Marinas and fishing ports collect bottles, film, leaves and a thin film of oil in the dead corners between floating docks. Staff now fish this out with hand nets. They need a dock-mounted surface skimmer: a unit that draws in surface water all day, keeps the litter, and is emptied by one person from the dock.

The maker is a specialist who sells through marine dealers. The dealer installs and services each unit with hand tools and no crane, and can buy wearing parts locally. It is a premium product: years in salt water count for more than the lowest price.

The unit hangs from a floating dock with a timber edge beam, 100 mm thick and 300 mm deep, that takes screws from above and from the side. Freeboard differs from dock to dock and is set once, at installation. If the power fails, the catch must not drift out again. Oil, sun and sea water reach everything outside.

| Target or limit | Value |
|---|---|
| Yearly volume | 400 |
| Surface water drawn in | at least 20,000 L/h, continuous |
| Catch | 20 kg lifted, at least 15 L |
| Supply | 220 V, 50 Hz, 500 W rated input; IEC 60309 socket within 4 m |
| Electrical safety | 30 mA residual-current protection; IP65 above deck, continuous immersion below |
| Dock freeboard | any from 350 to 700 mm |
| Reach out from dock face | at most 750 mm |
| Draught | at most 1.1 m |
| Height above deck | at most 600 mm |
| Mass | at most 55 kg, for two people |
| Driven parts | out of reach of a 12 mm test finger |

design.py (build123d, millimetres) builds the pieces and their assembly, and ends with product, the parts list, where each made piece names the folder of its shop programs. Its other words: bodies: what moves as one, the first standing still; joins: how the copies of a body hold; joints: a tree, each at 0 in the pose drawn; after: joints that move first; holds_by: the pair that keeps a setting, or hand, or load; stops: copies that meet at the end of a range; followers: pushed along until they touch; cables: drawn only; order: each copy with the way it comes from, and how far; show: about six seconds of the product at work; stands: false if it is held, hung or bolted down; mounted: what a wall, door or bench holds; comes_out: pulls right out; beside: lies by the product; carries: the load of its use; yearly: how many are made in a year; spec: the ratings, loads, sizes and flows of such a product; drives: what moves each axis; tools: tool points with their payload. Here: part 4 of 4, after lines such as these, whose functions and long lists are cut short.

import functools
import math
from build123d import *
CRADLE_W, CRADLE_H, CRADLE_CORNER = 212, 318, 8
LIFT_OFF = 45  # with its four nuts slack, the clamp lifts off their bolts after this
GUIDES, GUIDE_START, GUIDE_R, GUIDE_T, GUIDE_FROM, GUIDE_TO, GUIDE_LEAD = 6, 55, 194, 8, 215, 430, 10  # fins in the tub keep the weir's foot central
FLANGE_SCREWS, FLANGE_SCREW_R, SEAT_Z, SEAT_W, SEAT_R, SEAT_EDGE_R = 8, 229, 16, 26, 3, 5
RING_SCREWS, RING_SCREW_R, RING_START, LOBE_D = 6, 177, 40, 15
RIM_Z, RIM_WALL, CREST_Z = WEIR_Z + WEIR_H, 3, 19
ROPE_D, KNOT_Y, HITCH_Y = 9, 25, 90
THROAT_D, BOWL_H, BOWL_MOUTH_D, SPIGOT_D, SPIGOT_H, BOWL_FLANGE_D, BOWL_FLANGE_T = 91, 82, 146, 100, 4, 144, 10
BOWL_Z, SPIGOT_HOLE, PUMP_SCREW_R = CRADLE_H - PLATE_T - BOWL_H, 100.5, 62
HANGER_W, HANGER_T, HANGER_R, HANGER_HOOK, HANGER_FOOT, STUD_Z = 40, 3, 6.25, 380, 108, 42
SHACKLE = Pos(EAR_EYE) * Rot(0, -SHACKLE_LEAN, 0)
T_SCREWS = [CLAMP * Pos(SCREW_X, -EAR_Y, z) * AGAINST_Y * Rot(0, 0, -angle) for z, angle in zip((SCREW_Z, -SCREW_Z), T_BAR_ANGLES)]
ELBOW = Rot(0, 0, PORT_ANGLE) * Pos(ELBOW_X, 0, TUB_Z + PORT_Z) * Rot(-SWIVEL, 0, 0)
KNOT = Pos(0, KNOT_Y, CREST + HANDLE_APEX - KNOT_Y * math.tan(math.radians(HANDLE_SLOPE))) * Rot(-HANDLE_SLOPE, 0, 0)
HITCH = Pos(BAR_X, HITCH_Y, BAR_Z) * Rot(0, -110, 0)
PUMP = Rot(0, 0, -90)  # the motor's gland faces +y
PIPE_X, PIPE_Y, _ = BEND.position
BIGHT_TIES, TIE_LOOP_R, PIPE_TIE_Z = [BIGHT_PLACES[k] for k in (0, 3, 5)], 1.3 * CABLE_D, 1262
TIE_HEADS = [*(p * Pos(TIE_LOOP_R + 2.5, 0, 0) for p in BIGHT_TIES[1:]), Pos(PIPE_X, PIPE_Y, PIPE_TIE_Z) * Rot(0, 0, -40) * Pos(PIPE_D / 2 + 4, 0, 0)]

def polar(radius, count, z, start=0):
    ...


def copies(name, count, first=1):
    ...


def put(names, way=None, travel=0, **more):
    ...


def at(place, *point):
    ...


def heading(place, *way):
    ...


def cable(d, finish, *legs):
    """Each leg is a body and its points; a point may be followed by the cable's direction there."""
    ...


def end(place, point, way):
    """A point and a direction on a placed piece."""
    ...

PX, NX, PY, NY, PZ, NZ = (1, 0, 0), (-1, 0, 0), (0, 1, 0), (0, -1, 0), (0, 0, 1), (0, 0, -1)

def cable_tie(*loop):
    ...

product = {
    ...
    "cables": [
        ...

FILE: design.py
        # cable ties: two round the bight; one round mast and standpipe, which takes a turn round the cables, and is put on anew at each setting of the mast
        *[cable_tie(*[at(place * Rot(0, 0, angle), TIE_LOOP_R, 0, 0) for angle in range(0, 360, 45)]) for place in BIGHT_TIES],
        cable_tie((-401, -27, 1302, *PX), (-356, -27, 1298, *PX), (-350, -23, 1297), *[(PIPE_X + 22 * math.cos(math.radians(a)), PIPE_Y + 22 * math.sin(math.radians(a)), PIPE_TIE_Z) for a in (-40, 10, 60, 110)], (-401, 28, 1298), (-405, 21, 1300, *NY), (-405, -23, 1302, *NY)),
        # the lifting rope
        cable(ROPE_D, "#e0952f rope", ("bag", end(KNOT, (-12, 0, 0), NX), end(KNOT, (-35, 0, 0), NX), (-115, 50, 1188), (-160, 62, 1160)), ("mast", (-200, 80, 1095), (-265, 100, 1030), (-335, 105, 1060), (-352, 85, 1250), (-322, 56, 1460), (-314, 46, 1555), (-336, 50, 1675), end(HITCH, (-40, 0, 0), PX), end(HITCH, (-16, 0, 0), PX))),
    ],
    # Torques: tub bolts 15 N m, which is 9.4 kN, or 105 MPa on the sleeves; propeller nut 15 N m, which is 7.5 kN, or 130 MPa in the thread and 70 MPa on the cone; the bag's band 1 N m; the handle's lock nuts 0.5 N m over their drag.
    # Threads without a lock nut take medium thread-locker, the clamp screws anti-seize, the seal's track retaining compound; the seal housing is filled upright with white oil, to its plug.
    # The shaft is pressed into the upper bearing while a sleeve backs the inner ring through the shield's bore. Rotor and propeller are balanced; each pump is tested for leaks, insulation and earth.
    # With the unit on its side, the motor comes out downward on its loop of cable after the four bowl screws, and the anode after its two nuts; the tub stays on.
    "order": [
        {"group": "far jaw", "steps": [put("Clamp jaw-1"), put("Nut plate-1", PY, 15)]},
        {"group": "clamp", "steps": [put(copies("Pack plate", 2)), put("@far jaw", PX, 20), put("Near jaw-1", NY, 60)]},
        {"group": "cradle", "steps": [put("Cradle-1"), put(copies("Cradle gusset", 2), NZ, 320)]},
        put("Mast-1"), put(copies("Arm", 2), PX, 30), put("@cradle", PX, 30), put("@clamp", PZ, 840), put("Stop lug-1", PY, 15), put("Handle bar-1", PZ, 20),
        put("Grommet-1", path=[[15, 0, 0], [0, 130, 0]]), put("Mast grommet-1", path=[[-15, 0, 0], [0, 0, -70]]),
        {"group": "rotor", "steps": [put("Pump shaft-1"), put("Rotor-1", NZ, 110), put(["Bearing inner ring-1", "Bearing outer ring-1"], NZ, 15)]},
        {"group": "stator", "steps": [put(["Stator core-1", "Stator winding-1"]), put("Thermal cut-out-1", NZ, 10)]},
        {"group": "lower end", "steps": [
            put("Lower shield-1"), put("O-ring-1", NZ, 10), put("O-ring-2", PZ, 10), put("Dowel-1", PZ, 20), put("Lead grommet-1", PZ, 20), put("Wave washer-1", PZ, 20), put("Carrier-1", NZ, 10), put(copies("Carrier screw", 2), NZ, 15),
            put(["Terminal strip-1", "Terminal tubes-1", "Terminal screws-1"], NZ, 20), put(copies("Strip screw", 2), NZ, 20), put("Earth ring terminal-1", NZ, 15), put("Earth washer-1", NZ, 15), put("Earth screw-1", NZ, 15),
            put(["Capacitor-1", "Capacitor tags-1"], heading(PUMP, *PY), 15), put("Capacitor nut-1", heading(PUMP, *NY), 15)]},
        {"group": "upper end", "steps": [
            put("Upper shield-1"), put("Dowel-2", PZ, 20), put(["Bearing inner ring-2", "Bearing outer ring-2"], NZ, 20), put("Circlip-1", NZ, 10), put("@rotor", NZ, 125),
            put("Seal track-1", PZ, 115), put("Lip seal-1", PZ, 115), put("O-ring-3", NZ, 140), put("O-ring-4", PZ, 115)]},
        {"group": "nose", "steps": [put("Seal housing-1"), put(["Face seal seat-1", "Face seal cup-1"], NZ, 60)]},
        {"group": "cap", "steps": [put("End cap-1"), put("Pump gland-1", heading(PUMP, *NX), 15)]},
        {"group": "pump", "steps": [
            put("Motor can-1"), put("@stator", PZ, 125), put("@lower end", NZ, 20), put("@upper end", PZ, 135), put("Seal backing washer-1", PZ, 100), put("Face seal head-1", PZ, 100), put("@nose", PZ, 115),
            put("@cap", NZ, 60), put(copies("Tie rod", 4), NZ, 175), put(copies("Tie washer", 4), NZ, 55), put(copies("Tie nut", 4), NZ, 55), put("Oil plug seal-1", PZ, 15), put("Oil plug-1", PZ, 15),
            put("Key-1", PX, 10), put("Propeller-1", PZ, 55), put("Propeller washer-1", PZ, 20), put("Propeller nut-1", PZ, 20), put("Pump bowl-1", PZ, 90), put(copies("Bowl screw", 4), NZ, 230)]},
        put("@pump", NZ, 320), put(copies("Pump screw", 4), PZ, 20),
        *[{"group": f"T-screw {k}", "steps": [put(f"Clamp screw-{k}"), put(f"Tommy bar-{k}", heading(place, *PZ), 15)]} for k, place in enumerate(T_SCREWS, 1)],
        put("@T-screw 1", NY, 55), put("@T-screw 2", NY, 55), put(copies("Screw split pin", 2), in_place="opened"),
        {"group": "bracket", "steps": [
            put("Deck bracket-1"), put(copies("Jaw bolt", 4), NX, 55), put("Pack plate-3", NX, 25), put("Pack plate-4", NX, 25), put(copies("Face washer", 2), PX, 20), put(copies("Face bolt", 2), PX, 110), put("Deck washer-1", PZ, 10), put("Deck bolt-1", PZ, 110)]},
        put("@bracket", path=[[0, 0, -LIFT_OFF], [-70, 0, 0]]), *[put(f"Jaw {part}-{k}", path=[[run, 0, 0], [0, (-1) ** k * 80, 0]]) for part, run in (("washer", 37), ("nut", 34)) for k in range(1, 5)],
        put(copies("Bolt split pin", 4), in_place="opened"), put("Shackle-1", heading(SHACKLE, *NZ), 30), put("Shackle pin-1", NY, 32), put("Tether-1", in_place="threaded"),
        {"group": "tub", "steps": [put("Tub-1"), *[put(name, path=[heading(place, -60, 0, 0), [0, 0, 270]]) for name, place in zip(copies("Weir guide", GUIDES), polar(0, GUIDES, 0, GUIDE_START))],
                                   put(copies("Rivet nut", FLANGE_SCREWS), PZ, 25), put("Tank elbow-1", heading(ELBOW, *PX), 30), put("Elbow nut-1", path=[heading(ELBOW, -80, 0, 0), [0, 0, 120]])]},
        put("Tub gasket-1", PZ, 20), put(copies("Tub spacer", 4), PZ, 20), put("@tub", PZ, 20), put(copies("Tub sleeve", 4), PZ, 480), put("Inlet guard-1", PZ, 480), put(copies("Sealing washer", 4), PZ, 480), put(copies("Tub bolt", 4), PZ, 500), put(copies("Tub washer", 4), NZ, 330), put(copies("Tub nut", 4), NZ, 330),
        put("Front leg-1", PX, 150), put(copies("Leg screw", 2), PX, 180), *[put(f"Leg nut-{k}", path=[[-32, 0, 0], [0, way * 200, 0]]) for k, way in ((1, -1), (2, 1))],
        put("Anode-1", path=[[-26, 0, 0], [0, -330, 0]]), *[put(f"Anode nut-{k}", path=[[-16, 0, 0], [0, way * 200, 0]]) for k, way in ((1, -1), (2, 1))],
        {"group": "flange", "steps": [put("Flange-1"), put(copies("Flange sleeve", FLANGE_SCREWS), PZ, 40), put(copies("Wiper rivet nut", RING_SCREWS), PZ, 15), put("Wiper-1", PZ, 10), put("Wiper ring-1", PZ, 10), put(copies("Wiper screw", RING_SCREWS), PZ, 20)]},
        {"group": "weir", "steps": [put("Weir-1"), put("Vent plug-1", NZ, 10)]},
        put("Flange gasket-1", PZ, 10), put("@weir", PZ, 120), put("@flange", PZ, 310), put(copies("Flange washer", FLANGE_SCREWS), PZ, 35), put(copies("Flange screw", FLANGE_SCREWS), PZ, 70),
        put("Offset pipe-1", heading(ELBOW, *PZ), 30), put(["Pipe bend-1", "Socket ring-1"], heading(ELBOW, *PZ), 30), put("Standpipe-1", PZ, 85),
        {"group": "handle", "steps": [put("Bag handle-1"), put(copies("Handle thin nut", 2), NZ, 25)]},
        {"group": "net", "steps": [put("Bag wall-1"), put("Bag base-1", PZ, 360), put("Bag hem-1", PZ, 20), put("Oil pad-1", PZ, 360)]},
        {"group": "bag", "steps": [put("Rim-1"), put(copies("Handle upper washer", 2), PZ, 10), put("@handle", PZ, 25), put(copies("Handle lower washer", 2), NZ, 12), put(copies("Handle lock nut", 2), NZ, 12), put("@net", NZ, 25), put("Bag band-1", in_place="threaded")]},
        {"group": "box", "steps": [
            put("Box hanger-1"), put(copies("Box stud", 2), NX, 20), put("Switch box-1", NX, 20), put(copies("Box sealing washer", 2), NX, 40), put(copies("Box nut", 2), NX, 40), put("Earth ring terminal-2", NX, 40), put("Earth ring terminal-3", NX, 40), put("Earth washer-2", NX, 40), put("Earth nut-1", NX, 40),
            *[put([f"Gland {part}-{k}" for part in ("body", "seal", "dome")], NZ, 15) for k in (1, 2)], put(copies("Gland nut", 2), path=[[0, 0, 7], [-40, 0, 0]]), put(["Switch-1", "Switch rocker-1"], PY, 30), put("Breaker-1", path=[[0, -15, 0], [-40, 0, 0]]), put("Breaker boot-1", PY, 20),
            put("Box gasket-1", NX, 10), put("Box lid-1", NX, 10), put(copies("Lid screw", 4), NX, 20)]},
        {"group": "conduit", "steps": [put("Conduit-1"), put("Conduit clip-1", NZ, 25)]},
        put("@conduit", PZ, 70), put("Conduit clip screw-1", PY, 15), put("Cable clip-1", PY, 15), put("Cable clip screw-1", PY, 15),
        put("@bag", PZ, 380), put("Rope knot-1", in_place="tied"), put("Rope hitch-1", in_place="tied"), put("@box", PZ, HANGER_HOOK + 10), put(["Plug-1", "Plug pins-1"], PZ, 20), put(copies("Tie head", len(TIE_HEADS)), in_place="tied"),
    ],
    "show": [
        {"move": {"upper clamp": 720, "lower clamp": 720}, "seconds": 0.5}, {"move": {"mast": 200}, "seconds": 0.6}, {"move": {"mast": 0}, "seconds": 0.6}, {"move": {"upper clamp": 0, "lower clamp": 0}, "seconds": 0.5},
        {"move": {"pump": 2160, "weir": -190}, "seconds": 1.4, "steady": True}, {"move": {"pump": 3240, "weir": -140}, "seconds": 0.7, "steady": True}, {"move": {"pump": 4320, "weir": -170}, "seconds": 0.7, "steady": True},
        {"move": {"weir": 0}, "seconds": 1}, {"move": {"bag": 370}, "seconds": 1},
    ],
    "stands": False,
    "mounted": ["Deck bracket-1", "Deck bolt-1", *copies("Face bolt", 2), *copies("Pack plate", 2, 3)],  # over the dock's edge: on its deck and on its side
    "beside": ["Plug-1", "Plug pins-1"],
    "spec": {
        "size": [None, None, 1800], "grams": 47000, "volts": 220, "watts": 500,  # the motor's rated input
        # the drained unit hangs on the clamp; the emptied tub pulls it up; the propeller takes the motor's peak torque
        "loads": [{"on": "Cradle-1", "newtons": 700, "way": list(NZ), "at": [0, 0, CRADLE_H]}, {"on": "Cradle-1", "newtons": 650, "way": list(PZ), "at": [0, 0, CRADLE_H]}, {"joint": "pump", "newton_metres": 2.4}],
        # the outlet is the ring of slots between bowl and motor, and "out" one point of it
        "flows": [{"of": "water", "bar": 0.1, "in": [0, 0, RIM_Z], "out": [BOWL_MOUTH_D / 2 - 8, 0, BOWL_Z + 2]}],
        "ip": 65,
    },
}
